We've got a run of machine shops asking for the same thing: one robot that serves a whole line of machines. It's a six-axis arm with a gripper on a 12 m floor track, between four roller conveyors: one along each side, one across each end. We'd build 40 a year. The arm is rated 210 kg at the tool flange, gripper included. Customers own other tools, so the flange has to be ISO 9409-1-125-6-M10. Parts ride in steel carriers, 140 kg loaded, 600 mm wide, 600 long and 500 high. Each side has two 17 mm holes, one above the other, 130 mm apart, their middle 350 mm above the underside. The arm must pick a carrier anywhere on any conveyor, sometimes hold it out on its side to drain, and put it down within 0.5 mm.

I want at least 9 m of travel at 1.5 m/s. The side conveyors should be 10.5 m or longer, the end ones 2.5 m, with the rollers 650 to 800 mm up so people can load by hand. Everything that stands on the floor has to fit in 16.5 x 5.5 m. Sites have a 250 mm slab, up to 15 mm out of level along the track, a 2.5 t crane, and doors that let in nothing longer than 7 m. Expect dripping coolant and fine chips. There's 400 V three-phase and air at 6 bar. The control cabinet and fence are a separate job.

Aim for a build cost of 160,000 euros without the cabinet. We machine, weld and assemble in house, and can call on the usual foundries, gear cutters, sheet-metal shops, moulders, heat treaters, platers and catalogue suppliers.

**Design reasoning**

**What a carrier on its side asks of the arm**

The gripper will weigh about 55 kg, so the 210 kg rating leaves 155 kg for the work, and the carrier needs 140. The hard case is a carrier held out level to drain. Its middle then lies 215 mm from the wrist centre to the flange, plus 462.5 mm to the middle of the jaw pads, plus 100 mm because its holes sit that far above its middle. The carrier alone asks 140 x 9.81 x 0.778 = 1,070 Nm of axis 5, and the gripper brings it to about 1,300.

**Reach to the last carrier**

With the gripper pointing down at a carrier, the wrist centre is 1,755 mm above the floor, 540 above axis 2. The farthest carrier, against the stop at the end of a cross conveyor, lies 2.59 m from axis 1 when the carriage stands at its far limit switch, or 2.24 m from axis 2. The links must therefore span √(2.24² + 0.54²) = 2.30 m. I make them 1,150 and 1,200 mm, which gives 2.35 m, and 2.7 m from axis 1. An arm of 2.5 m reach would not get there. Even this one works there almost dead straight, where small moves need very fast joints.

**Twelve metres in two pieces**

A single welded track would not pass the doors. Two 6 m sections, bolted at the middle, weigh about 1.2 t each as welded. Each has two beams of 220 x 220 x 8 mm hollow section on feet 1,315 mm apart. With 25 kN at mid-span a beam sags 0.11 mm (FL³/48EI). Bars welded to the beams are milled afterwards as seats for the rails and rack, so welding distortion is cut away.

Forty bonded M20 anchors carry the sole plates between nuts, which takes up the slab's 15 mm.

**Driving the carriage**

A ball screw loses: a 63 mm screw spanning 10 m whirls below 200 rpm. A ground module 4 helical rack has no such limit. A 20-tooth pinion of 42.4 mm pitch radius turns at 338 rpm for 1.5 m/s, and an 8:1 gearbox puts the motor at 2,700 of its 5,300 rpm. The rated 4.1 kN takes 22 Nm of the motor's 27 at stall. Peak is 9 kN, or 382 Nm on a 450 Nm gearbox. A push screw sets the mesh; the teeth are cut for about 0.08 mm of play.

The 40 mm steel carriage runs on six size 45 blocks. The stretched arm's static moment, about 13 kNm, is a couple of 15 kN across the rails, against a block rating of 78 kN.

**Waist, shoulder and elbow**

All three use servo motors with brakes and bought cycloidal reducers, whose main bearings carry the links.

- Axis 1 sees only inertia, about 3,500 kg m² stretched out. Its 12 kNm peak gives 3.4 rad/s². The reducer is hollow, for the cables.
- Axis 2 carries about 10.2 kNm at full stretch, too much for its 6 kNm drive. A larger motor and reducer would cost more and hold the load by current all day. A hydropneumatic cylinder pulls instead: π/4 (64² - 30²) x 10 MPa = 25 kN on a 0.19 m lever, or 4.8 kNm. That leaves 5.4.
- Axis 3 carries about 4.7 kNm against 4.9 rated.

Little is left at the elbow, so the motors of axes 4 and 5 sit behind it. Moved forward beside the third wrist motor, they would add 21 kg x 9.81 x 0.95 m = 196 Nm, most of that margin. For the same reason the forearm and wrist fork are aluminium, while base, column and link arm are ductile iron.

**A wrist driven from behind**

Two long shafts and a core shaft bring the power forward, through spur pairs, stock mitre gears and toothed belts. Axes 4 and 5 are rated 1,400 Nm against 1,300 needed. Of the three wrist motors, that of axis 5 runs closest to its limit, 6,890 of 7,000 rpm. Axis 6 has 700 Nm, enough for 155 kg lying 460 mm off its axis.

**Jaws that don't rely on friction**

An 80 mm air cylinder pulls 2.7 kN, so each jaw gets 1.35 kN. At a friction of 0.2 that holds 540 N, and a carrier weighs 1,370. Two 16 mm pins on each jaw therefore enter the carrier's holes and bear the weight. Two racks and a pinion keep the jaws centred. The pads close from 740 to 540 mm apart.

**Conveyors without motors**

Driven rollers on 30 m of conveyor would eat into the cost aim. The arm can go to any carrier, and a person moves 140 kg on free rollers with about 40 N. So the rollers are idle, in thirty identical 1 m modules of folded channel on welded stands. The same light push could send a carrier off an open end and onto someone's feet, so a stop cut from 30 mm plate closes both ends of every run. At 0.5 m/s a carrier brings 17.5 J. Two polyurethane pads take that up in about 6 mm, with some 6 kN, and four M8 screws hold the stop on the channels. It stands 25 mm above the rollers, and the jaw tips stay 52 mm above them.

**Making forty a year**

Forty sets suit sand casting: patterns are cheap, and cores give the hollow shapes. Permanent moulds would not pay. Castings get 4 to 6 mm of stock on their machined faces. Covers, deck and troughs are laser-cut and folded. Gears are hobbed, case-hardened and ground. Motors, reducers, mitre gears, belts, rails, cylinder and balancer are bought.

**Cables, hoses and coolant**

Supply enters at the far end and runs in an energy chain lying on its side below the level of the deck. Arm leads plug into the base and rise through axis 1. The gripper's air and signal hose loops round a sprung slider in a box on the forearm. Its 245 mm stroke pays out 490 mm; turning axes 4 and 6 fully should need 480, still to be tried.

A 1,140 x 790 mm drained tray rides ahead of the arm. At the near end 60 mm posts carry the buffers. They keep the tray 95 mm from the cross conveyor, more than the buffers' 80 mm length.

**Assembly and service**

The track sections are spliced first, then levelled on their anchors. Then come troughs, chain, racks, rails, carriage and covers. The arm is built aside, lowered onto two pins and held by eight M24 bolts; gripper, tray and conveyors follow. The wrist comes off whole, with its gear chamber shut. Axes 1 to 3 end on steel cups that fold in a crash and are renewed. Covered buttons at the base release single brakes.

**Check against the brief**

- 210 kg at the flange, 140 kg carriers: to be tested. On estimated masses, axes 2 to 5 hold the carrier on its side with only 4 to 10% in hand; with heavier parts, axis 3 needs a larger reducer.
- Tool flange, 400 V and 6 bar: met, with six M10 on 125 mm, 400 V motors and a 6 bar cylinder. The flange's locating pin stands 34 mm proud, so tools with a shallower hole need a shorter one, not in the model yet.
- Travel and speed: met, 9.6 m between the limit switches for the 9 asked, and 1.5 m/s.
- Reach to every carrier: to be tested. The far corner takes 2.30 m of the 2.35, with the carriage right at its limit switch; all others are nearer. The far cross conveyor must move closer.
- Conveyors: met, 12 m and 3 m long, or 11.9 and 2.9 m between their stops for 10.5 and 2.5, roller tops at 727 mm for 650 to 800. Their feet have no levelling, so they need steel shims up to 15 mm thick, and floor screws 15 mm longer for the thick ones, both still to be drawn.
- Floor space: met, 14.7 x 4.95 m of 16.5 x 5.5.
- Doors and crane: met, 6.0 m of 7, and about 1.2 t of 2.5; the whole arm is under 1.9 t.
- Slab: met; 10 mm of stud above the nuts covers 7.5 mm either way, and the anchors go 170 mm into the 250. The track stands on free studs about 120 mm long, so its sway is to be tested; grout would stiffen it.
- Placing within 0.5 mm: not shown. The 16 mm pins can sit 0.5 mm off centre in the 17 mm holes, so they need a closer fit before it is tested.
- Coolant and chips: to be tested. The rails are open from above and depend on cover strips and scrapers; if these fail, they need bellows.
- Cost: not costed; the parts list must be priced. Idle rollers, stock hollow sections, catalogue gears and the balancer serve it.

Other weak spots: from full speed the carriage, 1.9 t with arm and load, needs about 235 mm to stop at 9 kN, and the far limit switch trips 250 mm before the buffer, so a late reaction ends in the buffer; the switch 510 mm earlier must slow it first. The long wrist shafts whirl at about 7,600 rpm if taken as pinned, against 6,900 in use, so they need a tube of larger diameter or less speed. The hose holder on the gripper limits axis 5 to 60° toward its own side, unless axis 6 turns it away.

design.py (build123d, millimetres) builds the pieces and their assembly, and ends with product, the parts list, where each made piece names the folder of its shop programs. Part 1 of 6:

FILE: design.py
"""Six-axis 210 kg arm with a jaw gripper on a covered 12 m floor track, between four roller conveyors."""

import math
from bisect import bisect
from collections import defaultdict, namedtuple
from functools import cache
from itertools import accumulate

from build123d import *


# Axes. In the arm's own frame X is forward, Y left and Z up, from the middle of the base's underside.
ARM_AT = (-35, 6745, 540)
A2_X, A2_Z = 350, 675
LINK_LENGTH = 1150
LINK_Y = -200  # the link arm's two hub faces
FOREARM_LENGTH, FOREARM_DROP = 1200, 41
FLANGE_X = 215
STOCK = 4  # on a casting's machined faces
PLAY = 0.04  # off a pilot's or a running shaft's diameter
WIDE_PLAY = 0.12  # off the pilots of the reducers' cases and of the motor plate
GRIP = 0.03  # on a pressed shaft's diameter
SEAT, HUB = 0.01, 0.02  # on a shaft in ball bearings (k5) and off their housing (M6); off the bore of a hub pressed on that shaft
MOTOR_FIT = 0.01  # on a servo motor's shaft (k6)
SHRINK = 0.04
BOND = 0.03  # the gap of a seat that is bonded with retaining compound: in a tube, or where a press would load a unit's own bearings
LEAD = 0.5  # lead-in chamfers
DIAMOND_PINS = {"Base": (20, 50, 28), "Fork": (10, 28, 14), "Tool": (10, 50, 16)}  # diameter, length, shank; each clocks a piece that a round pin or a pilot centres
PLUG_D, PLUG_PITCH, PLUG_LENGTH = 14, 1.5, 10  # taper oil plugs M14 x 1.5
RANGES = {1: (-185, 185), 2: (-50, 85), 3: (-210, 65), 4: (-350, 350), 5: (-125, 125), 6: (-350, 350)}
OVERRUN = 1.5  # degrees from the ends of axes 1 to 3 to their stops

# Base: rows are height, width, corner radius; the connector tunnel's are height, front, width.
BASE_ROWS = [(-STOCK, 832, 60), (36, 828, 60), (188, 600, 160), (224, 470, 230)]
BASE_ROOM = [(-STOCK, 786, 37), (40, 782, 37), (178, 580, 150), (190, 470, 150)]
BASE_TOP = 220
BASE_PORT = (-40, -335)
TUNNEL_X, TUNNEL_Z = -540, 170
TUNNEL_ROWS = [(-STOCK, -270, 380), (310, -300, 290), (335, -325, 240)]

# Rotating column. Lofted rows: place along the loft, two limits each way, fullness, parting.
DRUM = [(0, 289), (260, 289), (260, 350), (252, 368), (208, 408), (0, 424)]  # radius, height
NECK_ROWS = [(330, -240, 240, -238, 238, 2, 0), (395, -228, 272, -188, 236, 2.1, 0), (450, -195, 385, -125, 228, 2.3, 0), (510, -125, 484, -85, 217, 2.4, 0), (590, -10, 547, -58, 204, 2.4, 0),
             (675, 85, 565, -46, 196, 2.4, 0), (760, 145, 547, -38, 188, 2.5, 0), (830, 200, 499, -28, 160, 2.5, 0), (870, 259, 441, -18, 106, 2.3, 0), (890, 335, 365, -5, 18, 2, 0)]
TAIL_ROWS = [(-508, 580, 595, -10, 10, 2.2, 0), (-495, 530, 640, -90, 85, 3, 0), (-460, 500, 655, -122, 114, 3.5, 0), (-380, 455, 655, -140, 124, 4, 0), (-250, 375, 645, -150, 126, 4.5, 0),
             (-100, 350, 635, -150, 126, 4.5, 0), (30, 360, 660, -130, 118, 4, 0), (130, 400, 740, -95, 90, 3, 0), (230, 540, 800, -60, 70, 3, 0)]
MOTOR_PAD, ROUND_PAD, SHOULDER_RELIEF = 84, 240, 434
COLLAR = [(206, -104), (209, 8)]  # the ring toward the link arm: radius, Y
COLLAR_GROOVE, GROOVE_ARC = [(192, 12), (192, -31), (195, -34), (230, -38), (230, 12)], (-45, 135)  # between ring and shoulder: its section, and from where to where, upward from the front
SCALLOP, SCALLOP_PCD = [(25, -110), (23, -30)], 428  # between the bosses of the reducer's screws
SHOULDER_ROOM = [(ROUND_PAD / 2 - 2, -6), (ROUND_PAD / 2, -12), (160, -12), (190, 16), (186, 56), (168, 98), (144, 130), (144, 250)]
COLUMN_LOW, COLUMN_DECK, COLUMN_WALL = 290, 425, 15
LEDGE, LEDGE_ARC = [(240, 330), (274, 344), (274, 358), (240, 366)], (-15, 35)  # the rib across the drum's front: its section, and from where to where
WELL_CAP_AT, WELL_CAP = (-230, 154, 458), (25, 46)  # an inspection hole at the foot of the motor well: the hole, and its cap's head
CABLE_TUBE = (108, 100)
PIVOT_AT, BALANCER_EYE, PIN_D, PIN_SEAT = (-410, 585), 33, 45, 32

# Link arm, from axis 2 up; Y from its hub faces, Z rearward. Its rows have the bevel between its flats in place of a fullness.
LINK_ROWS = [(-170, -40, -10, -50, 50, 10, 0), (-105, -74, -8, -125, 125, 20, 0), (0, -146, -6, -164, 164, 36, 0), (100, -192, 20, -160, 160, 46, 0), (250, -214, 66, -138, 138, 48, 0), (400, -219, 50, -125, 125, 48, 0),
             (550, -219, 38, -119, 119, 48, 0), (850, -204, 12, -114, 114, 46, 0), (1020, -191, -6, -124, 124, 44, 0), (1150, -182, -8, -136, 136, 42, 0), (1225, -168, -9, -112, 112, 36, 0),
             (1268, -144, -12, -66, 66, 26, 0), (1286, -100, -20, -24, 24, 12, 0)]
LINK_EDGE_R, HOOD_R = 16, 230  # the flare ends in a hood over the reducer of axis 2, clear of its stop
HUB_BELLS = [[(200, -STOCK), (200, 14), (192, 24), (150, 44), (60, 50)], [(148, -STOCK), (148, 30), (140, 44), (108, 56), (60, 62)]]  # radius, from the face
HUB_D, HUB_RECESS, HUB_T, LINK_WALL, CAP_Y = [2 * bell[0][0] for bell in HUB_BELLS], (240, 212), 34, 13, 138
LINK_CORE_END = LINK_LENGTH - 70  # beside the cup of the upper hub
LEVER_R, LEVER_D, LEVER_T, LEVER_FACE = 200, 84, 46, 110
LINK_MOUNTS = [((750, 20, -20), 0), ((930, -10, -84), 45)]  # M12 holes for added equipment on the inner side: place, lean

# Forearm, from axis 3 forward.
FOREARM_ROWS = [(-244, -206, 124, -85, 85, 5, 0), (-150, -212, 144, -100, 100, 4.5, 0), (0, -205, 158, -108, 106, 4, 0), (150, -190, 136, -104, 102, 3.5, 0), (330, -168, 92, -95, 95, 3, 0), (520, -159, 77, -88, 88, 3, 0), (695, -158, 76, -86, 86, 3, 0)]
FOREARM_WALL = 9
FOREARM_REAR = -240
# The square keel under the elbow, and the step at its front: side view, and from where to where across.
KEELS = [([(-280, -110), (-280, -216), (200, -216), (290, -150), (290, -110)], (-78, 78)), ([(188, -140), (196, -252), (256, -252), (300, -140)], (-66, 10))]
KEEL_R, KEEL_BEVEL = 16, 6
ELBOW_D = 336
WRIST_D, WRIST_PCD, WRIST_FLANGE_T = 260, 238, 25
PAD_X, PAD_Z = (-150, 240), 178  # the hose box's two pads

# Wrist, from the point where axes 4, 5 and 6 meet.
PLATE_X = (-495, -448)  # motor plate
FORK_REAR, FORK_HALF = -305, 125
FORK_GAP, FORK_THROAT = (-102, 88), -168
CROSS_X = -225  # cross shafts
CHEEK_R = (80, 100)
COVER_H, COVER_STOCK = 32, 6
SWING_FRONT, SWING_LEFT = 140, 84

# Hose box, in the forearm's frame.
BOX_PLAN = [(410, -80), (410, 395), (-190, 395), (-300, 285), (-300, 80), (-140, -80)]
BOX_H = 124
HOSE_Z = PAD_Z + 62
BOX_POSTS = [(360, 360), (250, -58), (-170, 355), (-60, -62)]
BOX_PORTS = [(25, 80), (290, 56)]  # place across, diameter
# Its retraction unit: the conduit loops round a half-round slider on two rods, which a spring pushes rearward, so the box pays out twice the slider's stroke
LOOP_X, LOOP_R, SLIDER_R, SLIDER_FRONT, SLIDER_STROKE = -132, 140, 117, -110, 245
LOOP_Y = BOX_PORTS[0][0] + LOOP_R
REST_X, GUIDE_X = (LOOP_X - SLIDER_R - 20, LOOP_X - SLIDER_R), (380, 400)
REST_W, SLIDER_H, REST_H, GUIDE_ROD_D, GUIDE_ROD_AT = 144, 88, 32, 12, (58, -32)
SLIDER_POCKET, SLIDER_POCKETS = (68, 64), [(-28, -68), (-28, 68)]
HOSE_D, CUFF_D, CUFF_X = 70, 74, (24, 44)
RETURN_SPRING = (5, 65, 30, 620)  # wire, outside, coils, free length: 118 to 359 N, 160 to 487 MPa, and 90 from solid at the collars
SPRING_SEAT, MANDREL, MANDREL_BORE = 10, (50, 370), 53  # the mandrel guides the spring, and enters the slider as that comes forward
STOP_COLLAR = (28, 12)

# Spur pairs: module, pinion's teeth, wheel's teeth, width
WAIST_GEARS, WRIST_GEARS = (2.5, 25, 100, 25), (2, 24, 56, 20)
WAIST_OFFSET, SHAFT_Z = (m * (a + b) / 2 for m, a, b, _ in (WAIST_GEARS, WRIST_GEARS))
WHEEL_X = (-406, -432)  # rear faces of the wheels of axes 4 and 5
MITRE_MODULE, LARGE_MITRE, SMALL_MITRE = 2.5, (36, 35, 58), (20, 18, 31)  # teeth, front and back from the apex
PULLEY_D, PULLEY_TEETH, PULLEY_Y, PULLEY_HUB = 54.65, 22, (127, 147), (118, 141.5)  # HTD 8M
BELT_W, BELT_BACK, BELT_Z = 15, 2.4, 3.7  # above the cheek
IDLER_AT, IDLER_THROW = (CROSS_X / 2, 26), 3  # its eccentric hub sets the tension
CARTRIDGE_Y, CARTRIDGE_D, CARTRIDGE_RECESS = (60, 110, 117), 100, 130  # nose, seat, top
CROSS_D, CROSS_SEAL_Y = 20, 90  # the cross shafts in their seals
BUSH_Y = (112, 116)  # the flange of the centring bush of axis 5
TUBE_BEARING_X = -378  # the bend tube's rear bearing locates it: a shoulder in front, and a snap ring behind for the mitre gears' thrust
SNAP_RING = (48.2, 43.6, 1.5)  # SB 47 in its groove: outside, inside, thickness

# Gripper: X across, Y up, Z forward from the tool flange.
GRIPPER_HALF, GRIPPER_Y, GRIPPER_FRONT = 395, 102, 230
ADAPTER_T, BACK_T, SIDE_T, FRONT_T = 20, 20, 8, 2
GRIPPER_RAIL_AT, SLIDE_X = (265, 58), 320
JAW_X, JAW_T, JAW_ROOT, JAW_TIP, FINGER_H, JAW_STROKE = 385, 40, 240, 760, 64, 100
CYLINDER_X, CYLINDER_Z, CYLINDER_NOSE = 138, 175, 45
ROD_SHOULDER, ROD_THREAD = 46 + JAW_STROKE, (20, 1.5, 40)  # ISO 15552, bore 80, extended: M20 x 1.5, 40 long
ROD_NUT, EXTENSION_Z = (30, 10), (ROD_SHOULDER + 15, JAW_X - CYLINDER_X)  # a hexagon bar, locked by the nut, leads on to the jaw
SLIDE_T, SLIDE_WALL = 20, 30
JAW_MODULE, JAW_TEETH, JAW_GEAR_W, BUSH_D, AXLE_D = 2, 20, 20, 19, 30
FINGER_HOLE_D, FINGER_HOLE_Z, FINGER_PITCH = 25, 430, 65
GRIP_Z = FINGER_HOLE_Z + FINGER_PITCH / 2  # the middle of the pads, of their pins and of the work
JAW_PAD = (60, 420, 15)
GRIP_PIN_SHANK, GRIP_PIN_COLLAR, GRIP_PIN_D, GRIP_PIN_NOSE = 18, 24, 16, 25
FOLLOWER_D, FOLLOWER_W, FOLLOWER_STUD = 26, 12, (10, 23)  # KR26
FOLLOWER_SHANK, FOLLOWER_PITCH = 11, 1  # its plain h7 shank stands in a reamed seat, above the M10 x 1 thread
PINION_BLOCK = (44, 132)
FRONT_SLOT, FRONT_SLOT_Y = (410, 12), 72
UPRIGHT_SLOT, UPRIGHT_SLOT_X = (90, 12), 199
BACK_WINDOW = (170, 350), (-36, 36)
SIDE_SLOT, SIDE_SLOTS = (50, 12), [(x, 150) for x in (-310, -230, 230, 310)]

# Track: two welded sections along Y.
TRACK_LENGTH, TRACK_HALF, TRACK_TOP = 12000, 548, 553
END_T, END_NOTCH = 15, (-160, 60)
SECTION = TRACK_LENGTH / 2 - END_T
BEAM, BEAM_WALL, BEAM_X, BEAM_Z = 220, 8, 435, 295
BEAM_IN, BEAM_OUT, BEAM_LOW, BEAM_TOP = BEAM_X - BEAM / 2, BEAM_X + BEAM / 2, BEAM_Z - BEAM / 2, BEAM_Z + BEAM / 2
SECTION_Y = [TRACK_LENGTH / 2 + s * SECTION / 2 for s in (-1, 1)]
FOOT_PITCH, FOOT_LENGTH, FOOT_OUT, FOOT_T = 1315, 300, 110, 25
FOOT_Y = [TRACK_LENGTH * q / 4 + k * FOOT_PITCH for q in (1, 3) for k in range(-2, 3)]
GUSSET_T, GUSSET_H, GUSSET_Y = 12, 110, 138
SOLE_T, SOLE_EAR = 20, 32
ANCHOR_M, ANCHOR_OUT, ANCHOR_Y, ANCHOR_TOP = 20, FOOT_OUT / 2, 178, 190
ANCHOR_NUT_H, ANCHOR_FLANGE = 20, (42.8, 3)  # ISO 4161
LUG_Y = (1410, 4600, 7400, 10590)
SPLICE_T = 20
COVER_LOW, COVER_LIP, COVER_T = 318, 93, 3
COVER_SLOT = 11  # the middle screw places a cover; its other holes are slotted along the track
TIE_W, TIE_H, TIE_Z = 120, 40, 220
BEARER, BEARER_X, BEARER_LENGTH = 80, -205, 200
DECK_X, DECK_T, DECK_LIP = (-314, 195), 5, 30
DECK_Z = TIE_Z + TIE_H / 2 + BEARER
TROUGH_X, TROUGH_W, TROUGH_T = 95, 380, 3
TROUGH_LENGTH, END_TROUGH_LENGTH = TRACK_LENGTH / 4, 2960  # the two of a section butt on its middle tie, and the sections' on a strap
CHAIN_X, CHAIN_Y = -60, FOOT_Y[5]  # the chain's fixed end, on the first cross tie beyond its loop's travel
BAR_W, BAR_H, SHOULDER_H, BAR_LENGTH = 80, 35, 5, 1995  # the three bars of a beam are ground to a V where they meet, and welded through into one
RAIL_X, RAIL_PITCH = 430, 105
RAIL_HOLES = {"Rail": 34, "Short rail": 12}  # three long and a short one a side: each joint lies 420 or more from a bar's end
RAIL_Z = BEAM_TOP + BAR_H
RACK_MODULE, RACK_HELIX, RACK_SIZE, RACK_LENGTH, RACK_PITCH = 4, 19.528, 39, 960, 120
RACK_X, RACK_Z = 285, 385  # pitch line and underside
RACK_Y = [TRACK_LENGTH / 2 + (k + 0.5) * RACK_LENGTH for k in range(-5, 6)]
RACK_BAR, RACK_SHOULDER = (35, 30), 5
TRACK_BACKLASH = 0.04  # off the teeth of the rack, and of its pinion
STRIP = (30, 0.3)  # over the rails' screws
PINION_TEETH, PINION_W, PINION_BORE = 20, 40, 40
PINION_R = RACK_MODULE * PINION_TEETH / 2 / math.cos(math.radians(RACK_HELIX))
SWITCH_Y, SWITCH_Z = (380, 5610, 5900, 11110, 11620), 365
# A switch and its bracket, along the track and up from the middle of their pad. The bracket's foot stands on the deck.
SWITCH_BRACKET_T, SWITCH_FOOT, SWITCH_WEB = 4, 38, [(12, -26), (12, 16), (20, 26), (20, 50), (-42, 50), (-72, -26), (-90, -26)]
SWITCH_BODY, SWITCH_W, SWITCH_HEAD_X, SWITCH_HEAD_D, SWITCH_TOP = ((-36, 46), (22, 48)), 25, 35, 18, 58
BUFFER_D, BUFFER_LENGTH, BUFFER_Z = 60, 80, 517
BUFFER_POST = 60  # at the near end, so that the tray stays clear of the conveyor through the buffers' whole stroke
SOCKET_AT = (265, 305)
INLET_PLATE, INLET_AT = ((-100, 160), (-55, 185), 8), (-215, TRACK_LENGTH - 130, 110)  # upright under the far end, so that the plug draws out level

# Carriage, from the arm's axis 1.
CARRIAGE_HALF, CARRIAGE_Y, CARRIAGE_T = 500, (-580, 990), 40
BLOCK_Y = (-480, 150, 880)
DRIVE_AT = (RACK_X - PINION_R, 775)
FELT_AT = (RACK_X - PINION_R, 575)
GEARBOX_H, GEARBOX_FLANGE = 150, (176, 248)
GEARBOX_NOSE, GEARBOX_SLOT = 126, (-12, 2)  # its nose slides in a slot, square to the rack; a push screw sets the mesh and bears the teeth's thrust
ADJUSTER, ADJUSTER_GAP, PUSH_Z = (25, 80, 25), 10, 12
DISTRIBUTOR_AT, DISTRIBUTOR = (-255, 860), (44, 76, 30)
GUARD_HALF, GUARD_TOP, GUARD_DROP, GUARD_T = 130, 70, 110, 3
DUCT_D, DUCT_DROP, DUCT_HANGERS = 54, 100, [(225, 295), (-35, 630)]  # the conduit under the carriage
LUBRICATOR_AT = (-250, 730)
SUPPLY_BOX, SUPPLY_AT, SUPPLY_Z = (70, 80, 210), (-480, -345), 178  # where the dress pack starts, in the arm's frame
CABLE_HOLE_AT, CABLE_HOLE_D = (-35, 800), 150
TOW_X, TOW_Y, BRACKET_T = 272, -40, 6
TRAY_W, TRAY_Y, TRAY_Z, TRAY_H, TRAY_T = 1140, (-1240, -450), 150, 50, 2
VANE_X, VANE_LENGTH, VANE_DROP, VANE_T = -252, 300, 69, 4
VANE_Y = (CARRIAGE_Y[0] - BUFFER_POST + VANE_LENGTH / 2, CARRIAGE_Y[1] - VANE_LENGTH / 2)
CARRIAGE_EARTH = (-170, 900)
TRAY_ARM_X = (-330, 290)
DRAIN_AT, DRAIN_D = (225, -1185), 48
TRAVEL = (END_T + BUFFER_POST + BUFFER_LENGTH - CARRIAGE_Y[0] - ARM_AT[1], TRACK_LENGTH - END_T - BUFFER_LENGTH - CARRIAGE_Y[1] - ARM_AT[1])

# Conveyor modules, along Y. Each run: its middle, its turn, its number of modules.
RUNS = [((-2160, 6095), 0, 12), ((1990, 6205), 0, 12), ((-130, -970), 90, 3), ((-110, 12940), 90, 3)]
MODULE = 1000
CHANNEL_X, CHANNEL_FLANGE, CHANNEL_H, CHANNEL_T = 330, 40, 100, 3
ROLLERS, ROLLER_D, ROLLER_PITCH, ROLLER_Z, SPINDLE_D = 13, 60, 75, 697, 12
TUBE, TUBE_WALL, STAND_TOP = 60, 3, 622
LEG_X, LEG_Y, CROSS_Y = 325, 287, 405
TAPPED_WALL = 6  # of tubes that take screws
BRACE, BRACE_WALL, BRACE_RUN = 40, 2, 195
SHOE = (150, 80, 10)
END_STOP, END_STOP_Y = (30, 25, 140), 430  # at both ends of a run: height, depth of its bar, length of its feet; the middle of their screws


# ---------------------------------------------------------------- modelling aids

UP, DOWN, HERE = (0, 0, 1), (0, 0, -1), Location()


def section(x, y0, y1, z0, z1, n, mid, slope):
    """The outline across X at x: y0 to y1 wide at height mid, z0 to z1 high, as full as n; both halves lean in by the draft."""
    y, half, edges = (y0 + y1) / 2, (y1 - y0) / 2, []
    for high in (z1 - mid, z0 - mid):
        lean = min(slope * abs(high), 0.6 * half)
        turns = [k * math.pi / 400 for k in range(401)]
        rise = [abs(math.sin(t)) ** (2 / n) if 0 < k < 400 else 0 for k, t in enumerate(turns)]
        fine = [Vector(x, y + (half - lean * r) * math.copysign(abs(math.cos(t)) ** (2 / n), math.cos(t)), mid + high * r) for t, r in zip(turns, rise)]
        run = [0, *accumulate((b - a).length for a, b in zip(fine, fine[1:]))]
        spots = [(bisect(run, s := run[-1] * k / 12) - 1, s) for k in range(1, 12)]
        points = [fine[0], *(fine[i] + (fine[i + 1] - fine[i]) * ((s - run[i]) / (run[i + 1] - run[i])) for i, s in spots), fine[-1]]
        ways = [Vector(0, -lean, way * high).normalized() * (run[-1] / 12) for way in (1, -1)]
        edges.append(Edge.make_spline(points, ways, parameters=list(range(13)), scale=False))
    return Wire(edges)


def flats(x, y0, y1, z0, z1, bevel, mid, slope):
    """The same outline with four flats and four bevels, its creases rounded."""
    def half(z):
        way, lean = math.copysign(1, z - mid), slope * (abs(z - mid) - bevel)
        corners = [(y1, mid), (y1 - lean, z - way * bevel), (y1 - lean - bevel, z), (y0 + lean + bevel, z), (y0 + lean, z - way * bevel), (y0, mid)]
        points, reach, edges = [Vector(x, *p) for p in corners], 0.4 * min(LINK_EDGE_R, bevel / 2), []
        start = points[0]
        for before, corner, after in zip(points, points[1:], points[2:]):
            enter, leave = (corner + (p - corner).normalized() * reach for p in (before, after))
            edges += [Edge.make_line(start, enter), Edge.make_bezier(enter, corner, leave)]
            start = leave
        return edges + [Edge.make_line(start, points[-1])]
    return Wire(half(z1) + half(z0))


def even(rows, count=20):
    """Rows at even steps, on curves that pass through the given ones and never overshoot them."""
    steps = [math.hypot(b[0] - a[0], max(abs(v - u) for u, v in zip(a[1:5], b[1:5]))) for a, b in zip(rows, rows[1:])]
    rates = [[(v - u) / h for u, v in zip(a, b)] for a, b, h in zip(rows, rows[1:], steps)]
    slopes = [rates[0], *([2 * p * q / (p + q) if p * q > 0 else 0 for p, q in zip(a, b)] for a, b in zip(rates, rates[1:])), rates[-1]]
    out = []
    for i in range(count):
        s, k = i * sum(steps) / (count - 1), 0
        while k < len(steps) - 1 and s > steps[k]:
            s, k = s - steps[k], k + 1
        t, h = s / steps[k], steps[k]
        out.append([(1 + 2 * t) * (1 - t) ** 2 * a + t * (1 - t) ** 2 * h * p + t * t * (3 - 2 * t) * b + t * t * (t - 1) * h * q for a, b, p, q in zip(rows[k], rows[k + 1], slopes[k], slopes[k + 1])])
    return out


def body(rows, wall=0, at=Plane.XY, draft=2, shape=section, count=20):
    """A smooth solid along X through the rows; with a wall, the room inside it."""
    def slope(k, i):
        a, b = rows[max(k - 1, 0)], rows[min(k + 1, len(rows) - 1)]
        return (b[i] - a[i]) / (b[0] - a[0])
    inner = [(r[0], *(r[i] + wall * math.hypot(1, slope(k, i)) * (1 if i % 2 else -1) for i in range(1, 5)), *r[5:]) for k, r in enumerate(rows)]
    return Solid.make_loft([at * shape(*r, math.tan(math.radians(draft))) for r in even(inner, count)])


def along(axis, origin=(0, 0, 0)):
    """A frame at origin whose Z points along the named axis."""
    z, x = {"+X": ((1, 0, 0), (0, 1, 0)), "-X": ((-1, 0, 0), (0, 1, 0)), "+Y": ((0, 1, 0), (1, 0, 0)), "-Y": ((0, -1, 0), (1, 0, 0)), "+Z": ((0, 0, 1), (1, 0, 0)), "-Z": ((0, 0, -1), (1, 0, 0))}[axis]
    return Plane(origin, x, z).location


def spun(profile, place=Location()):
    """The solid that a closed (radius, z) profile sweeps about the Z of place."""
    return Solid.revolve(Face(Wire.make_polygon([(r, 0, z) for r, z in profile])), 360, Axis.Z).moved(place)


def lump(profile, place=Location()):
    """The same for an outline that is closed on the axis."""
    return spun([(0, profile[0][1]), *profile, (0, profile[-1][1])], place)


def rod(d, z0, z1, place=Location()):
    return Solid.make_cylinder(d / 2, abs(z1 - z0), Plane((0, 0, min(z0, z1)))).moved(place)


def block(xs, ys, zs, place=Location()):
    (x0, x1), (y0, y1), (z0, z1) = sorted(xs), sorted(ys), sorted(zs)
    return Solid.make_box(x1 - x0, y1 - y0, z1 - z0, Plane((x0, y0, z0))).moved(place)


def outline(points, r=0, z=0):
    """A closed outline at height z, its corners rounded by r."""
    face = Face(Wire.make_polygon([(x, y, z) for x, y in points]))
    return (face.fillet_2d(r, face.vertices()) if r else face).outer_wire()


def oblong(xs, ys, r=0, z=0):
    return outline([(xs[0], ys[0]), (xs[1], ys[0]), (xs[1], ys[1]), (xs[0], ys[1])], r, z)


def pear(x0, r0, x1, r1, z=0):
    """The outline round two circles on the X axis."""
    s = (r0 - r1) / (x1 - x0)
    c = math.sqrt(1 - s * s)
    a, b, e, f = (x0 + r0 * s, -r0 * c, z), (x1 + r1 * s, -r1 * c, z), (x1 + r1 * s, r1 * c, z), (x0 + r0 * s, r0 * c, z)
    return Wire([Edge.make_line(a, b), Edge.make_three_point_arc(b, (x1 + r1, 0, z), e), Edge.make_line(e, f), Edge.make_three_point_arc(f, (x0 - r0, 0, z), a)])


def slot(length, width):
    return pear((width - length) / 2, width / 2, (length - width) / 2, width / 2)


def prism(wire, height, place=Location()):
    return Solid.extrude(Face(wire), (0, 0, height)).moved(place)


def stack(wires, place=Location()):
    return Solid.make_loft(list(wires), ruled=True).moved(place)


def cut(*tools):
    add(list(tools), mode=Mode.SUBTRACT)


def ring(outer, inner, z0, z1, place=Location()):
    return spun([(inner / 2, z0), (outer / 2, z0), (outer / 2, z1), (inner / 2, z1)], place)


def stepped(steps, sign=1, lead=LEAD):
    """(radius, z) points of a run of (diameter, from, to), with a lead-in at both ends; sign is -1 for a bore."""
    points = [(d / 2, z) for d, z0, z1 in steps for z in (z0, z1)]
    (ra, za), (rb, zb) = points[0], points[-1]
    return [(ra - sign * lead, za), (ra, za + lead), *points[1:-1], (rb, zb - lead), (rb - sign * lead, zb)]


def turned(outside, inside=None):
    """A turned body from its outside and inside runs of (diameter, from, to)."""
    return spun(stepped(outside) + stepped(inside, -1)[::-1]) if inside else lump(stepped(outside))


def hexagon(flats, z0, z1):
    return prism(outline([(flats / math.sqrt(3) * math.cos(k * math.pi / 3), flats / math.sqrt(3) * math.sin(k * math.pi / 3)) for k in range(6)], 0, z0), z1 - z0)


def tube_section(w, h, wall):
    """Cold-formed hollow section, with corners of twice its wall."""
    return Face(oblong((-w / 2, w / 2), (-h / 2, h / 2), 2 * wall), [oblong((wall - w / 2, w / 2 - wall), (wall - h / 2, h / 2 - wall), wall)])


def folded(points, t, r):
    """The section of a sheet that lies to the left of the points, bent with inside radius r."""
    line = [Vector(p) for p in points]
    ways = [(b - a).normalized() for a, b in zip(line, line[1:])]
    lefts = [Vector(-w.Y, w.X) for w in ways]
    other = [p + (a + b) * (t / (1 + a.dot(b))) for p, a, b in zip(line, [lefts[0], *lefts], [*lefts, lefts[-1]])]
    face = Face(Wire.make_polygon(line + other[::-1]))
    for k in range(1, len(line) - 1):
        left_turn = ways[k - 1].cross(ways[k]).Z > 0
        for corner, radius in ((line[k], r + t * left_turn), (other[k], r + t * (not left_turn))):
            face = face.fillet_2d(radius, [face.vertices().sort_by_distance(corner)[0]])
    return face


def toothed(module, teeth, helix=0, backlash=0.15):
    """The transverse section of an involute gear, a tooth on +X."""
    r = module * teeth / 2 / math.cos(math.radians(helix))
    pressure = math.atan(math.tan(math.radians(20)) / math.cos(math.radians(helix)))
    base, root, tip = r * math.cos(pressure), r - 1.25 * module, r + module
    involute = lambda a: math.tan(a) - a
    half = lambda q: math.pi / 2 / teeth - backlash / 2 / r + involute(pressure) - involute(math.acos(min(base / q, 1)))
    spot = lambda q, a: Vector(q * math.cos(a), q * math.sin(a))
    start, foot, edges = max(base, root), (0.2 if helix else 0.26) * module / root * (base > root), []
    radii = [start + (tip - start) * f for f in (0, 0.1, 0.35, 0.65, 1)]
    for k in range(teeth):
        mid, pitch = 2 * math.pi * k / teeth, 2 * math.pi / teeth
        for s in (-1, 1):
            edges.append(Edge.make_spline([spot(q, mid + s * half(q)) for q in radii]))
            if foot:  # the fillet that the hob leaves under the base circle
                edges.append(Edge.make_three_point_arc(*(spot(q, mid + s * (half(root) + f * foot)) for q, f in ((root, 1), (root + 0.15 * module, 0.55), (start, 0)))))
        edges.append(Edge.make_three_point_arc(spot(tip, mid - half(tip)), spot(tip, mid), spot(tip, mid + half(tip))))
        edges.append(Edge.make_three_point_arc(spot(root, mid + half(root) + foot), spot(root, mid + pitch / 2), spot(root, mid + pitch - half(root) - foot)))
    return Face(Wire(edges))


def rack_gaps(module, length, width, helix=0, backlash=0.15):
    """The tooth gaps of a rack along X, teeth toward +Z, pitch line on the origin with a gap there."""
    stretch, lean = 1 / math.cos(math.radians(helix)), math.tan(math.radians(helix))
    pitch, side = math.pi * module * stretch, width / 2 + 1
    half = lambda z: (math.pi * module / 4 + backlash / 2 + z * math.tan(math.radians(20))) * stretch
    shape = [(s * half(z) - side * lean, -side, z) for s, z in ((-1, 1.1 * module), (-1, -1.25 * module), (1, -1.25 * module), (1, 1.1 * module))]
    gap, count = Solid.extrude(Face(Wire.make_polygon(shape)), (2 * side * lean, 2 * side, 0)), int(length / 2 / pitch) + 1
    return [gap.moved(Pos(k * pitch, 0, 0)) for k in range(-count, count + 1)]


# DIN 6885 keys by shaft diameter: width, height, depth in the shaft. The hollow shafts (35, 60, 130) take a smaller size than solid ones.
KEYS = {15: (5, 5, 3), 20: (6, 6, 3.5), 25: (8, 7, 4), 32: (10, 8, 5), 35: (8, 7, 4), 40: (12, 8, 5), 60: (8, 7, 4), 130: (12, 8, 5)}


def key_shape(d, length, z, rise=0):
    """A round-ended key in the +X side of a shaft, its middle at z."""
    w, h, deep = KEYS[d]
    return prism(slot(length, w), h + rise, Plane((d / 2 - deep, 0, z), (0, 0, 1), (1, 0, 0)).location)


def keyway(d, z0, z1):
    w, h, deep = KEYS[d]
    return block((0, d / 2 - deep + h + 0.3), (-w / 2, w / 2), (z0, z1))


# ---------------------------------------------------------------- screws and their holes

# Screws are of class 10.9, those of the reducers 12.9. All go in with thread locker, which also seals the holes that open into a gear chamber;
# the flanges of reducers and motors are bedded on anaerobic sealant. Neither film is drawn
# By thread: pitch, clearance hole, cap head, its socket, counterbore, hexagon across flats.
THREADS = {3: (0.5, 3.4, 5.5, 2.5, 6.5, 5.5), 4: (0.7, 4.5, 7, 3, 8.5, 7), 5: (0.8, 5.5, 8.5, 4, 9.5, 8), 6: (1, 6.6, 10, 5, 11, 10), 8: (1.25, 9, 13, 6, 15, 13),
           10: (1.5, 11, 16, 8, 18, 16), 12: (1.75, 13.5, 18, 10, 21, 18), 16: (2, 17.5, 24, 14, 26, 24), 20: (2.5, 22, 30, 17, 33, 30), 24: (3, 26, 36, 19, 50, 36)}
SCREW_KINDS = {"ISO4762": "Cap screw", "ISO4017": "Hex bolt", "ISO7380": "Button screw", "ISO4026": "Set screw"}


class Bolts(namedtuple("Bolts", "m length grip places kind fine", defaults=["ISO4762", 0])):
    """A pattern of screws. Each place lies on the joint face, with Z toward the head, which bears grip above it."""

    def at(self, *frames):
        return self._replace(places=[frame * place for frame in frames for place in self.places])

    @property
    def pitch(self):
        return self.fine or THREADS[self.m][0]

    @property
    def depth(self):
        return math.ceil(self.length - self.grip + 2 * self.pitch)

    def threads(self):
        return [{"male": False, "d": self.m, "pitch": self.pitch, "from": tuple(p.position), "to": tuple((p * Pos(0, 0, -self.depth)).position)} for p in self.places]


def circle(pcd, count, z=0, start=None):
    return spokes(pcd, [(180 / count if start is None else start) + 360 * k / count for k in range(count)], z)


def spokes(pcd, angles, z=0):
    return [Pos(pcd / 2 * math.cos(math.radians(a)), pcd / 2 * math.sin(math.radians(a)), z) for a in angles]


def grid(xs, ys, z=0):
    return [Pos(x, y, z) for x in xs for y in ys]


def row(count, pitch):
    return [(k - (count - 1) / 2) * pitch for k in range(count)]


def both(size):
    return (-size, size)


def clear(bolts, sink=0):
    """Clearance holes, with counterbores or spot faces that rise by sink above the heads' seats."""
    cut(*(rod(THREADS[bolts.m][1], 0, bolts.grip, p) for p in bolts.places))
    if sink:
        cut(*(rod(THREADS[bolts.m][4], bolts.grip, bolts.grip + sink, p) for p in bolts.places))


def tap(bolts, through=0):
    """Tapped holes: through a wall, or blind with the tap drill's run beyond the thread."""
    r, core, end = bolts.m / 2, (bolts.m - bolts.pitch) / 2, bolts.depth + 2 * bolts.pitch
    blind = [(0, 0), (r, 0), (r, -bolts.depth), (core, -bolts.depth), (core, -end), (0, -end - core * math.tan(math.radians(20)))]
    cut(*(rod(bolts.m, -through, 0, p) if through else spun(blind, p) for p in bolts.places))


def oil_ports(places, wall, bore=PLUG_D - PLUG_PITCH):
    """Holes through a gear chamber's wall, tapped at the mouth for a taper plug."""
    cut(*(lump([(bore / 2, -wall), (bore / 2, -PLUG_LENGTH - 4), (PLUG_D / 2, -PLUG_LENGTH - 4), (PLUG_D / 2, 6)], p) for p in places))


def plug_threads(places=(HERE,), male=True):
    return [{"male": male, "d": PLUG_D, "pitch": PLUG_PITCH, "from": tuple(p.position), "to": tuple((p * Pos(0, 0, -PLUG_LENGTH - 4 * (not male))).position)} for p in places]


def make_taper_plug(head):
    with BuildPart() as plug:
        add(turned([(PLUG_D, -PLUG_LENGTH, 0)]))
        if head:
            add(hexagon(10, 0, head))
        else:
            cut(hexagon(7, -5, 0))
    return plug.part


LIP_SEALS = {20: (35, 7), 25: (40, 7), 65: (85, 8)}  # DIN 3760, by shaft: outside, width


def make_lip_seal(d):
    """Drawn free, with its lip and its open side toward -Z."""
    (outside, w), r = LIP_SEALS[d], d / 2
    rim = outside / 2 + 0.15
    with BuildPart() as seal:
        add(spun([(r + 1, w), (rim, w), (rim, LEAD), (rim - LEAD, 0), (rim - 2, 0), (rim - 2, w - 2), (r + 2.5, w - 2), (r + 2.5, 1), (r + 0.6, 1), (r - 0.3, 2)]))
    return seal.part


def make_screw(kind, m, length):
    _, _, cap, socket, _, flats = THREADS[m]
    with BuildPart() as screw:
        add(lump([(m / 2 - 0.5, -length), (m / 2, 0.5 - length), (m / 2, 0)]))
        if kind == "ISO4017":
            add(hexagon(flats, 0, {6: 4, 8: 5.3, 12: 7.5, 16: 10, 24: 15}[m]))
        elif kind == "ISO7380":
            add(lump([(0.875 * m, 0), (0.875 * m, 0.08 * m), (0.79 * m, 0.22 * m), (0.36 * m, 0.55 * m)]))
            cut(hexagon(0.6 * m, 0.2 * m, m))
        elif kind == "ISO4026":
            cut(hexagon(0.5 * m, -0.4 * m, 0))
        else:
            add(lump([(cap / 2, 0), (cap / 2, 0.9 * m), (cap / 2 - 0.09 * m, m)]))
            cut(hexagon(socket, 0.45 * m, m))
    return screw.part


def make_nut(m, height):
    with BuildPart() as nut:
        add(hexagon(THREADS[m][5], 0, height))
        Hole(m / 2)
    return nut.part


def make_ring(outer, inner, height):
    """A washer, a bush or one ring of a bearing."""
    with BuildPart() as plain:
        with BuildSketch():
            Circle(outer / 2)
            Circle(inner / 2, mode=Mode.SUBTRACT)
        extrude(amount=height)
    return plain.part


def make_dowel(d, length):
    with BuildPart() as dowel:
        add(lump(stepped([(d, 0, length)], lead=d / 10)))
    return dowel.part


def make_diamond_pin(d, length, shank):
    """Round where it is pressed in; above an undercut its head bears on two narrow lands, and leaves room along X"""
    land, waist = d / 16, 0.4 * d
    with BuildPart() as pin:
        add(lump(stepped([(d + SEAT, 0, shank - 1), (2 * waist, shank - 1, shank), (d - PLAY, shank, length)], lead=d / 10)))
        with BuildSketch(Plane.XY.offset(shank)):
            Circle(d)
            Polygon((waist + LEAD, 0), (land, d / 2), (-land, d / 2), (-waist - LEAD, 0), (-land, -d / 2), (land, -d / 2), align=None, mode=Mode.SUBTRACT)
        extrude(amount=length, mode=Mode.SUBTRACT)
    return pin.part


def make_key(d, length):
    with BuildPart() as key:
        add(key_shape(d, length, 0).moved(Pos(-d / 2, 0, 0)))
    return key.part


# ---------------------------------------------------------------- conveyors

CHANNEL_BOLTS = Bolts(6, 10, CHANNEL_T, grid([22], both(CROSS_Y)), "ISO4017")
FLOOR_SCREWS = Bolts(12, 90, SHOE[2], grid(both(SHOE[0] / 2 - 20), [0]))
END_STOP_SCREWS = Bolts(8, 16, CHANNEL_T, [along("-Z", (0, y, 0)) for y in both(55)])  # of one foot, from under the channel's flange
END_STOP_FEET = grid(both(CHANNEL_X + 22), [END_STOP_Y])
END_STOP_PADS = [along("-Y", (x, MODULE / 2 - 1 - END_STOP[1], 18)) for x in both(250)]


def make_conveyor_shoe():
    with BuildPart() as shoe:
        with BuildSketch():
            RectangleRounded(*SHOE[:2], 5)
        extrude(amount=SHOE[2])
        clear(FLOOR_SCREWS)
    return shoe.part


def make_floor_screw():
    with BuildPart() as bolt:  # drawn down to the floor; 80 more are in the slab
        add([lump([(FLOOR_SCREWS.m / 2, -FLOOR_SCREWS.grip), (FLOOR_SCREWS.m / 2, 0), (12, 0), (12, 2)]), hexagon(17, 2, 10)])
    return bolt.part


def make_conveyor_leg():
    with BuildPart() as leg:
        extrude(tube_section(TUBE, TUBE, TUBE_WALL), STAND_TOP - TUBE - SHOE[2])
    return leg.part


def make_conveyor_brace():
    reach = BRACE_RUN / math.sqrt(2)
    with BuildPart() as brace:
        extrude(tube_section(BRACE, BRACE, BRACE_WALL), reach + BRACE, both=True)
        for s in (-1, 1):
            split(bisect_by=Plane((0, 0, s * reach), z_dir=(0, 1, s)), keep=Keep.BOTTOM)
    return brace.part


def make_conveyor_long_tube():
    with BuildPart() as tube:
        extrude(tube_section(TUBE, TUBE, TUBE_WALL), CROSS_Y - TUBE / 2, both=True)
    return tube.part


def make_conveyor_cross_tube():
    with BuildPart() as tube:
        extrude(Plane.YZ * tube_section(TUBE, TUBE, TAPPED_WALL), CHANNEL_X + 36, both=True)
        tap(CHANNEL_BOLTS._replace(places=grid(both(CHANNEL_X + CHANNEL_BOLTS.places[0].position.X), [0], TUBE / 2)), through=TAPPED_WALL)
    return tube.part


def make_conveyor_channel():
    with BuildPart() as channel:
        extrude(Plane.XZ * folded([(CHANNEL_FLANGE, CHANNEL_H), (0, CHANNEL_H), (0, 0), (CHANNEL_FLANGE, 0)], CHANNEL_T, 3), MODULE / 2 - 1, both=True)
        cut(*(rod(SPINDLE_D + 0.4, 0, CHANNEL_T, along("+X", (0, y, ROLLER_Z - STAND_TOP))) for y in row(ROLLERS, ROLLER_PITCH)))
        clear(CHANNEL_BOLTS)
        clear(END_STOP_SCREWS.at(*grid([22], both(END_STOP_Y), CHANNEL_H)))
    return channel.part


def make_conveyor_stop():
    """Cut from plate, and drawn from the middle of the last module; its feet reach back along the channels."""
    height, bar, foot = END_STOP
    end, inside, outside = MODULE / 2 - 1, CHANNEL_X + 2, CHANNEL_X + CHANNEL_FLANGE
    half = [(inside, end - bar), (inside, end - foot), (outside, end - foot), (outside, end)]
    with BuildPart() as stop:
        add(prism(outline(half + [(-x, y) for x, y in half[::-1]], 5), height))
        tap(END_STOP_SCREWS.at(*END_STOP_FEET))
        tap(Bolts(*STOP_PAD_STUD, 0, END_STOP_PADS))
    return stop.part


def make_roller():
    """An idle roller: its tube turns on the spindle, but the two are drawn as one"""
    half = [(ROLLER_D / 2, CHANNEL_X - 7), (ROLLER_D / 2 - 3, CHANNEL_X - 4), (10, CHANNEL_X - 4), (10, CHANNEL_X - 0.3), (SPINDLE_D / 2, CHANNEL_X - 0.3), (SPINDLE_D / 2, CHANNEL_X + 10)]
    with BuildPart() as roller:
        add(lump([(r, -z) for r, z in half[::-1]] + half))
    return roller.part


# ---------------------------------------------------------------- track

# Linear guides: rail width and height, block width, length and top, the block's hole pattern.
Guide = namedtuple("Guide", "rail_w rail_h block_w block_l top holes")
GUIDE_45, GUIDE_25 = Guide(45, 38, 120, 140, 60, (100, 80)), Guide(23, 22, 70, 114, 36, (57, 45))

COVER_SCREWS = Bolts(6, 10, COVER_T, [along("+X", (BEAM / 2, y, 45)) for y in row(7, 950)], "ISO7380")
RAIL_SCREWS = Bolts(12, 35, 21, grid([0], row(BAR_LENGTH // RAIL_PITCH, RAIL_PITCH)))
RACK_SCREWS = Bolts(8, 40, 29, grid([0], row(RACK_LENGTH // RACK_PITCH, RACK_PITCH)))
RACK_SCREW_X = 21  # behind the pitch line
RACK_BACK = RACK_X + RACK_SIZE - RACK_MODULE - BEAM_IN
RACK_DOWELS = grid([0], both(3 * RACK_PITCH))
ANCHORS = grid([ANCHOR_OUT], both(ANCHOR_Y))
FOOT_SCREWS = Bolts(12, 35, 13, grid([ANCHOR_OUT], both(55)))
JACK_SCREWS = Bolts(12, 80, 80 - FOOT_T, grid([32], both(108)))  # they lift the foot for a shim
DECK_SCREWS = Bolts(6, 12, DECK_T, grid(both(65), [0]), "ISO7380")
TROUGH_SCREWS = Bolts(6, 10, TROUGH_T, grid(both(70), both(25)), "ISO7380")
STRAP, STRAP_SCREWS = (240, 100, 6), Bolts(6, 10, TROUGH_T, grid(both(70), [-25]), "ISO7380")
TIE_SPOTS = [Pos(0, y - TRACK_LENGTH / 4, 0) for y in FOOT_Y[:5]]
SPLICE_BOLTS = Bolts(16, 60, SPLICE_T, grid([42], (40, 150)), "ISO4017")
SWITCH_BRACKET_SCREWS = Bolts(5, 12, SWITCH_BRACKET_T, grid([0], both(10)))
SWITCH_SCREWS = Bolts(5, 16, 11, grid((-24, 8), [sum(SWITCH_BODY[1]) / 2]))
BUFFER_STUD = Bolts(12, 30, END_T, [Location()], "ISO4026")
SOCKET_SCREWS = Bolts(5, 12, 6, grid(both(45), both(28)))
POWER_SCREWS, POWER_CUTOUT, POWER_HOOD = Bolts(6, 12, 6, grid(both(74), both(35))), (both(60), both(41)), 120  # heavy-duty connector, size 48 B
INLET = along("+Y", INLET_AT) * Rot(0, 0, 180)
AIR_INLET = Pos(130, 0)
EARTH_SCREW = Bolts(6, 8, 2, [Location()])
TRACK_EARTH = Pos(SOCKET_AT[0], SOCKET_AT[1] + 70, END_T)


def make_earth_lug():
    with BuildPart() as lug:
        add([prism(pear(0, 7, 16, 4), EARTH_SCREW.grip), rod(8, 12, 28, along("+X", (0, 0, 4.5)))])
        clear(EARTH_SCREW)
    return lug.part


def make_beam():
    with BuildPart() as beam:
        extrude(Plane.XZ * tube_section(BEAM, BEAM, BEAM_WALL), SECTION / 2, both=True)
        tap(COVER_SCREWS, through=BEAM_WALL)
    return beam.part


def make_cross_tie():
    with BuildPart() as tie:
        extrude(Plane.YZ * tube_section(TIE_W, TIE_H, TAPPED_WALL), BEAM_IN, both=True)
        tap(TROUGH_SCREWS.at(Pos(TROUGH_X, 0, TIE_H / 2)), through=TAPPED_WALL)
    return tie.part


def make_deck_bearer():
    with BuildPart() as bearer:
        extrude(Plane.YZ * tube_section(BEARER, BEARER, TAPPED_WALL), BEARER_LENGTH / 2, both=True)
        tap(DECK_SCREWS.at(Pos(0, 0, BEARER / 2)), through=TAPPED_WALL)
    return bearer.part


def make_foot_plate():
    with BuildPart() as plate:
        add(prism(oblong((-80, FOOT_OUT), both(FOOT_LENGTH / 2), 6), -FOOT_T))
        clear(FOOT_SCREWS.at(Pos(0, 0, -FOOT_T)), sink=FOOT_T - FOOT_SCREWS.grip)
        tap(JACK_SCREWS, through=FOOT_T)
    return plate.part


def make_sole_plate():
    """Levelled between two nuts on each of its anchors."""
    end = [(FOOT_OUT, FOOT_LENGTH / 2), (ANCHOR_OUT + SOLE_EAR, ANCHOR_Y + SOLE_EAR), (ANCHOR_OUT - SOLE_EAR, ANCHOR_Y + SOLE_EAR), (0, FOOT_LENGTH / 2)]
    with BuildPart() as plate:
        add(prism(outline(end + [(x, -y) for x, y in end[::-1]], 10), -SOLE_T))
        with Locations(*ANCHORS):
            Hole(THREADS[ANCHOR_M][1] / 2)
        tap(FOOT_SCREWS, through=SOLE_T)
    return plate.part


def make_gusset():
    with BuildPart() as gusset:
        with BuildSketch():
            Polygon((0, 0), (FOOT_OUT - 4, 0), (FOOT_OUT - 4, 18), (16, GUSSET_H), (0, GUSSET_H), align=None)
        extrude(amount=GUSSET_T / 2, both=True)
    return gusset.part


def make_anchor():
    with BuildPart() as anchor:  # drawn down to the floor; 170 more are bonded into the slab
        add(rod(ANCHOR_M, 0, ANCHOR_TOP))
        chamfer(anchor.edges().sort_by(Axis.Z)[-1], 1.5)
    return anchor.part


def make_anchor_nut():
    with BuildPart() as nut:
        add([hexagon(THREADS[ANCHOR_M][5], 0, ANCHOR_NUT_H), rod(ANCHOR_FLANGE[0], 0, ANCHOR_FLANGE[1])])
        Hole(ANCHOR_M / 2)
    return nut.part


def make_lifting_lug():
    with BuildPart() as lug:
        with BuildSketch():
            Polygon((0, -48), (65, -48), (85, -28), (85, 28), (65, 48), (0, 48), align=None)
            with Locations((45, 0)):
                Circle(19, mode=Mode.SUBTRACT)
        extrude(amount=10, both=True)
    return lug.part


def make_splice_lug():
    with BuildPart() as lug:
        with BuildSketch():
            Polygon((0, 0), (72, 0), (72, 185), (10, 185), (10, 105), (0, 105), align=None)
        extrude(amount=SPLICE_T)
        clear(SPLICE_BOLTS)
    return lug.part


def end_plate():
    """Both end plates, in the track's X and Z."""
    (left, right), notch = END_NOTCH, DECK_Z + DECK_T
    add(prism(outline([(-TRACK_HALF, BEAM_LOW - 10), (TRACK_HALF, BEAM_LOW - 10), (TRACK_HALF, TRACK_TOP), (right, TRACK_TOP), (right, notch), (left, notch), (left, TRACK_TOP), (-TRACK_HALF, TRACK_TOP)], 4), END_T))
    tap(BUFFER_STUD.at(*grid(both(RAIL_X), [BUFFER_Z], END_T)), through=END_T)


def make_near_end_plate():
    with BuildPart() as plate:
        end_plate()
    return plate.part


def make_far_end_plate():
    with BuildPart() as plate:
        end_plate()
        cut(prism(oblong(both(35), both(27), 8), END_T, Pos(*SOCKET_AT)))
        tap(SOCKET_SCREWS.at(along("-Z", (*SOCKET_AT, 0))), through=END_T)
        tap(EARTH_SCREW.at(TRACK_EARTH), through=END_T)
    return plate.part


def make_socket():
    """Keyed bulkhead connector with its hood latched on, by a lever at each end."""
    with BuildPart() as socket:
        add(prism(oblong(both(52), both(35), 5), SOCKET_SCREWS.grip))
        add(prism(oblong(both(37), both(29), 6), 50))
        add(prism(oblong(both(33), both(25), 8), -14))
        add([block((s * 37, s * 42), both(18), (14, 34)) for s in (-1, 1)])
        clear(SOCKET_SCREWS)
    return socket.part


def make_power_socket():
    """With its hood latched on."""
    with BuildPart() as socket:
        add([prism(oblong(both(82.5), both(45), 6), POWER_SCREWS.grip), prism(oblong(both(66), both(45), 8), 40)])
        add(stack(oblong(both(x), both(y), 8, z) for x, y, z in ((66, 45, 40), (60, 36, POWER_HOOD))))
        add(prism(oblong(*(both(half - 2) for _, half in POWER_CUTOUT), 8), -14))
        add([block((s * 66, s * 74), both(20), (14, 40)) for s in (-1, 1)])
        clear(POWER_SCREWS)
    return socket.part

def make_inlet_plate():
    """Welded to the left beam's side and underside."""
    (x0, x1), (y0, y1), t = INLET_PLATE
    side, under = INLET_AT[0] + BEAM_IN, BEAM_LOW - INLET_AT[2]
    with BuildPart() as plate:
        add(prism(outline([(x0, y0), (x1, y0), (x1, under), (side, under), (side, y1), (x0, y1)]), -t))
        cut(prism(oblong(*POWER_CUTOUT, 8), -t), rod(16, -t, 0, AIR_INLET))
        tap(POWER_SCREWS, through=t)
    return plate.part


def make_air_coupling():
    with BuildPart() as coupling:
        add([turned([(16, -22, 0), (23, 0, 45)]), hexagon(24, 0, 9)])
        Hole(4.5)
    return coupling.part


def make_side_cover():
    with BuildPart() as cover:
        x, low, top = TRACK_HALF - BEAM_X, COVER_LOW - BEAM_Z, TRACK_TOP - BEAM_Z
        extrude(Plane.XZ * folded([(x, low), (x, top), (x - COVER_LIP, top)], COVER_T, 3), SECTION / 2 - 1, both=True)
        clear(COVER_SCREWS)
        cut(*(prism(slot(COVER_SLOT, THREADS[COVER_SCREWS.m][1]), COVER_T, p) for p in COVER_SCREWS.places if abs(p.position.Y) > 1))
    return cover.part


def make_deck():
    with BuildPart() as deck:
        extrude(Plane.XZ * folded([(DECK_X[0], 0), (DECK_X[1], 0), (DECK_X[1], DECK_LIP)], DECK_T, DECK_T), TRACK_LENGTH / 4 - END_T - 1, both=True)
        clear(DECK_SCREWS.at(Pos(BEARER_X, 0, 0)).at(*TIE_SPOTS))
    return deck.part


def make_chain_trough(length):
    """From a section's middle tie outward, with half a joint's play at each end."""
    left, right = both(TROUGH_W / 2)
    with BuildPart() as trough:
        extrude(Plane.XZ.offset(-0.5) * folded([(left, 45), (left, 0), (right, 0), (right, 45)], TROUGH_T, 3), length - 1, dir=(0, 1, 0))
        clear(TROUGH_SCREWS.at(*TIE_SPOTS))
        clear(STRAP_SCREWS.at(Pos(0, TROUGH_LENGTH)))
    return trough.part


def make_trough_strap():
    length, width, t = STRAP
    with BuildPart() as strap:
        with BuildSketch():
            RectangleRounded(length, width, 6)
        extrude(amount=-t)
        tap(STRAP_SCREWS.at(HERE, Rot(0, 0, 180)), through=t)
    return strap.part


def make_rail_bar():
    """Welded on the beam, then milled: a seat with a shoulder that the rail is pushed against."""
    with BuildPart() as bar:
        add(block(both(BAR_W / 2), both(BAR_LENGTH / 2), (0, BAR_H + SHOULDER_H)))
        cut(block((-BAR_W / 2, GUIDE_45.rail_w / 2), both(BAR_LENGTH / 2), (BAR_H, BAR_H + SHOULDER_H)))
        tap(RAIL_SCREWS.at(Pos(0, 0, BAR_H)))
    return bar.part


def make_rack_bar():
    """Welded on the beam, then milled with the rail bars: a seat, and a shoulder for the rack's back."""
    seat = Pos(RACK_X + RACK_SCREW_X - BEAM_IN, 0, 0)
    with BuildPart() as bar:
        add(block((-RACK_BAR[0], 0), both(RACK_LENGTH / 2 - 15), (-RACK_BAR[1], RACK_SHOULDER)))
        cut(block((-RACK_BAR[0], RACK_BACK), both(RACK_LENGTH / 2), (0, RACK_SHOULDER)), *(rod(8, -RACK_BAR[1], 0, seat * p) for p in RACK_DOWELS))
        tap(RACK_SCREWS.at(seat))
    return bar.part


RACK_SEAT = Plane((0, -RACK_SIZE / 2, -RACK_SCREW_X), (0, 0, 1), (0, 1, 0)).location


def make_rack():
    with BuildPart() as rack:
        add(block(both(RACK_LENGTH / 2 - 0.3), both(RACK_SIZE / 2), (RACK_MODULE - RACK_SIZE, RACK_MODULE)))
        cut(*rack_gaps(RACK_MODULE, RACK_LENGTH, RACK_SIZE, RACK_HELIX, TRACK_BACKLASH), *(rod(8, 0, RACK_SIZE, RACK_SEAT * p) for p in RACK_DOWELS))
        clear(RACK_SCREWS.at(RACK_SEAT), sink=10)
    return rack.part


def rail_section(guide, play=0):
    w, h = guide.rail_w / 2 + play, guide.rail_h
    half = [(w, 0), (w, 0.3 * h), (w - 0.15 * h, 0.45 * h), (w - 0.15 * h, 0.6 * h), (w, 0.75 * h), (w, 0.9 * h), (w - 0.1 * h, h + play)]
    return Plane.XZ * Face(outline(half + [(-x, z) for x, z in half[::-1]]))


def guide_block(guide, screws):
    add(block(both(guide.block_w / 2), both(guide.block_l / 2 - 16), (0.62 * guide.top, guide.top)))
    add(block(both(0.36 * guide.block_w), both(guide.block_l / 2), (0.16 * guide.top, guide.top - 1)))
    extrude(rail_section(guide, PLAY), guide.block_l, both=True, mode=Mode.SUBTRACT)
    tap(screws.at(Pos(0, 0, guide.top)), through=0.4 * guide.top)


def rail_screws(holes):
    return RAIL_SCREWS._replace(places=grid([0], row(holes, RAIL_PITCH)))


def make_rail(holes):
    half = holes * RAIL_PITCH / 2
    with BuildPart() as rail:
        extrude(rail_section(GUIDE_45), half - 0.1, both=True)
        clear(rail_screws(holes), sink=20)
        cut(block(both(STRIP[0] / 2 + 0.1), both(half), (GUIDE_45.rail_h - STRIP[1], GUIDE_45.rail_h)))
    return rail.part


def make_cover_strip(holes):
    with BuildPart() as strip:
        add(block(both(STRIP[0] / 2), both(holes * RAIL_PITCH / 2 - 0.1), (GUIDE_45.rail_h - STRIP[1], GUIDE_45.rail_h)))
    return strip.part


def make_buffer():
    with BuildPart() as buffer:
        add(lump([(6, 1 - END_T), (6, 0), (BUFFER_D / 2, 0), (BUFFER_D / 2, BUFFER_LENGTH - 12), (BUFFER_D / 2 - 6, BUFFER_LENGTH)]))
    return buffer.part


def make_buffer_post():
    with BuildPart() as post:
        add(rod(BUFFER_D, 0, BUFFER_POST))
        tap(BUFFER_STUD.at(Pos(0, 0, BUFFER_POST), along("-Z")))
    return post.part


def make_switch_pad():
    with BuildPart() as pad:
        with BuildSketch():
            RectangleRounded(90, 50, 4)
        extrude(amount=-10)
        tap(SWITCH_BRACKET_SCREWS, through=10)
    return pad.part


def make_switch_bracket():
    t, deck = SWITCH_BRACKET_T, DECK_Z + DECK_T - SWITCH_Z
    with BuildPart() as bracket:
        extrude(Plane.YZ * folded([(deck, SWITCH_FOOT), (deck, 0), (SWITCH_TOP, 0)], t, t), 100, both=True)
        add(prism(outline([*SWITCH_WEB, (SWITCH_WEB[-1][0], deck), (SWITCH_WEB[0][0], deck)]), SWITCH_FOOT), mode=Mode.INTERSECT)
        clear(SWITCH_BRACKET_SCREWS)
        tap(SWITCH_SCREWS.at(Pos(0, 0, t)), through=t)
    return bracket.part
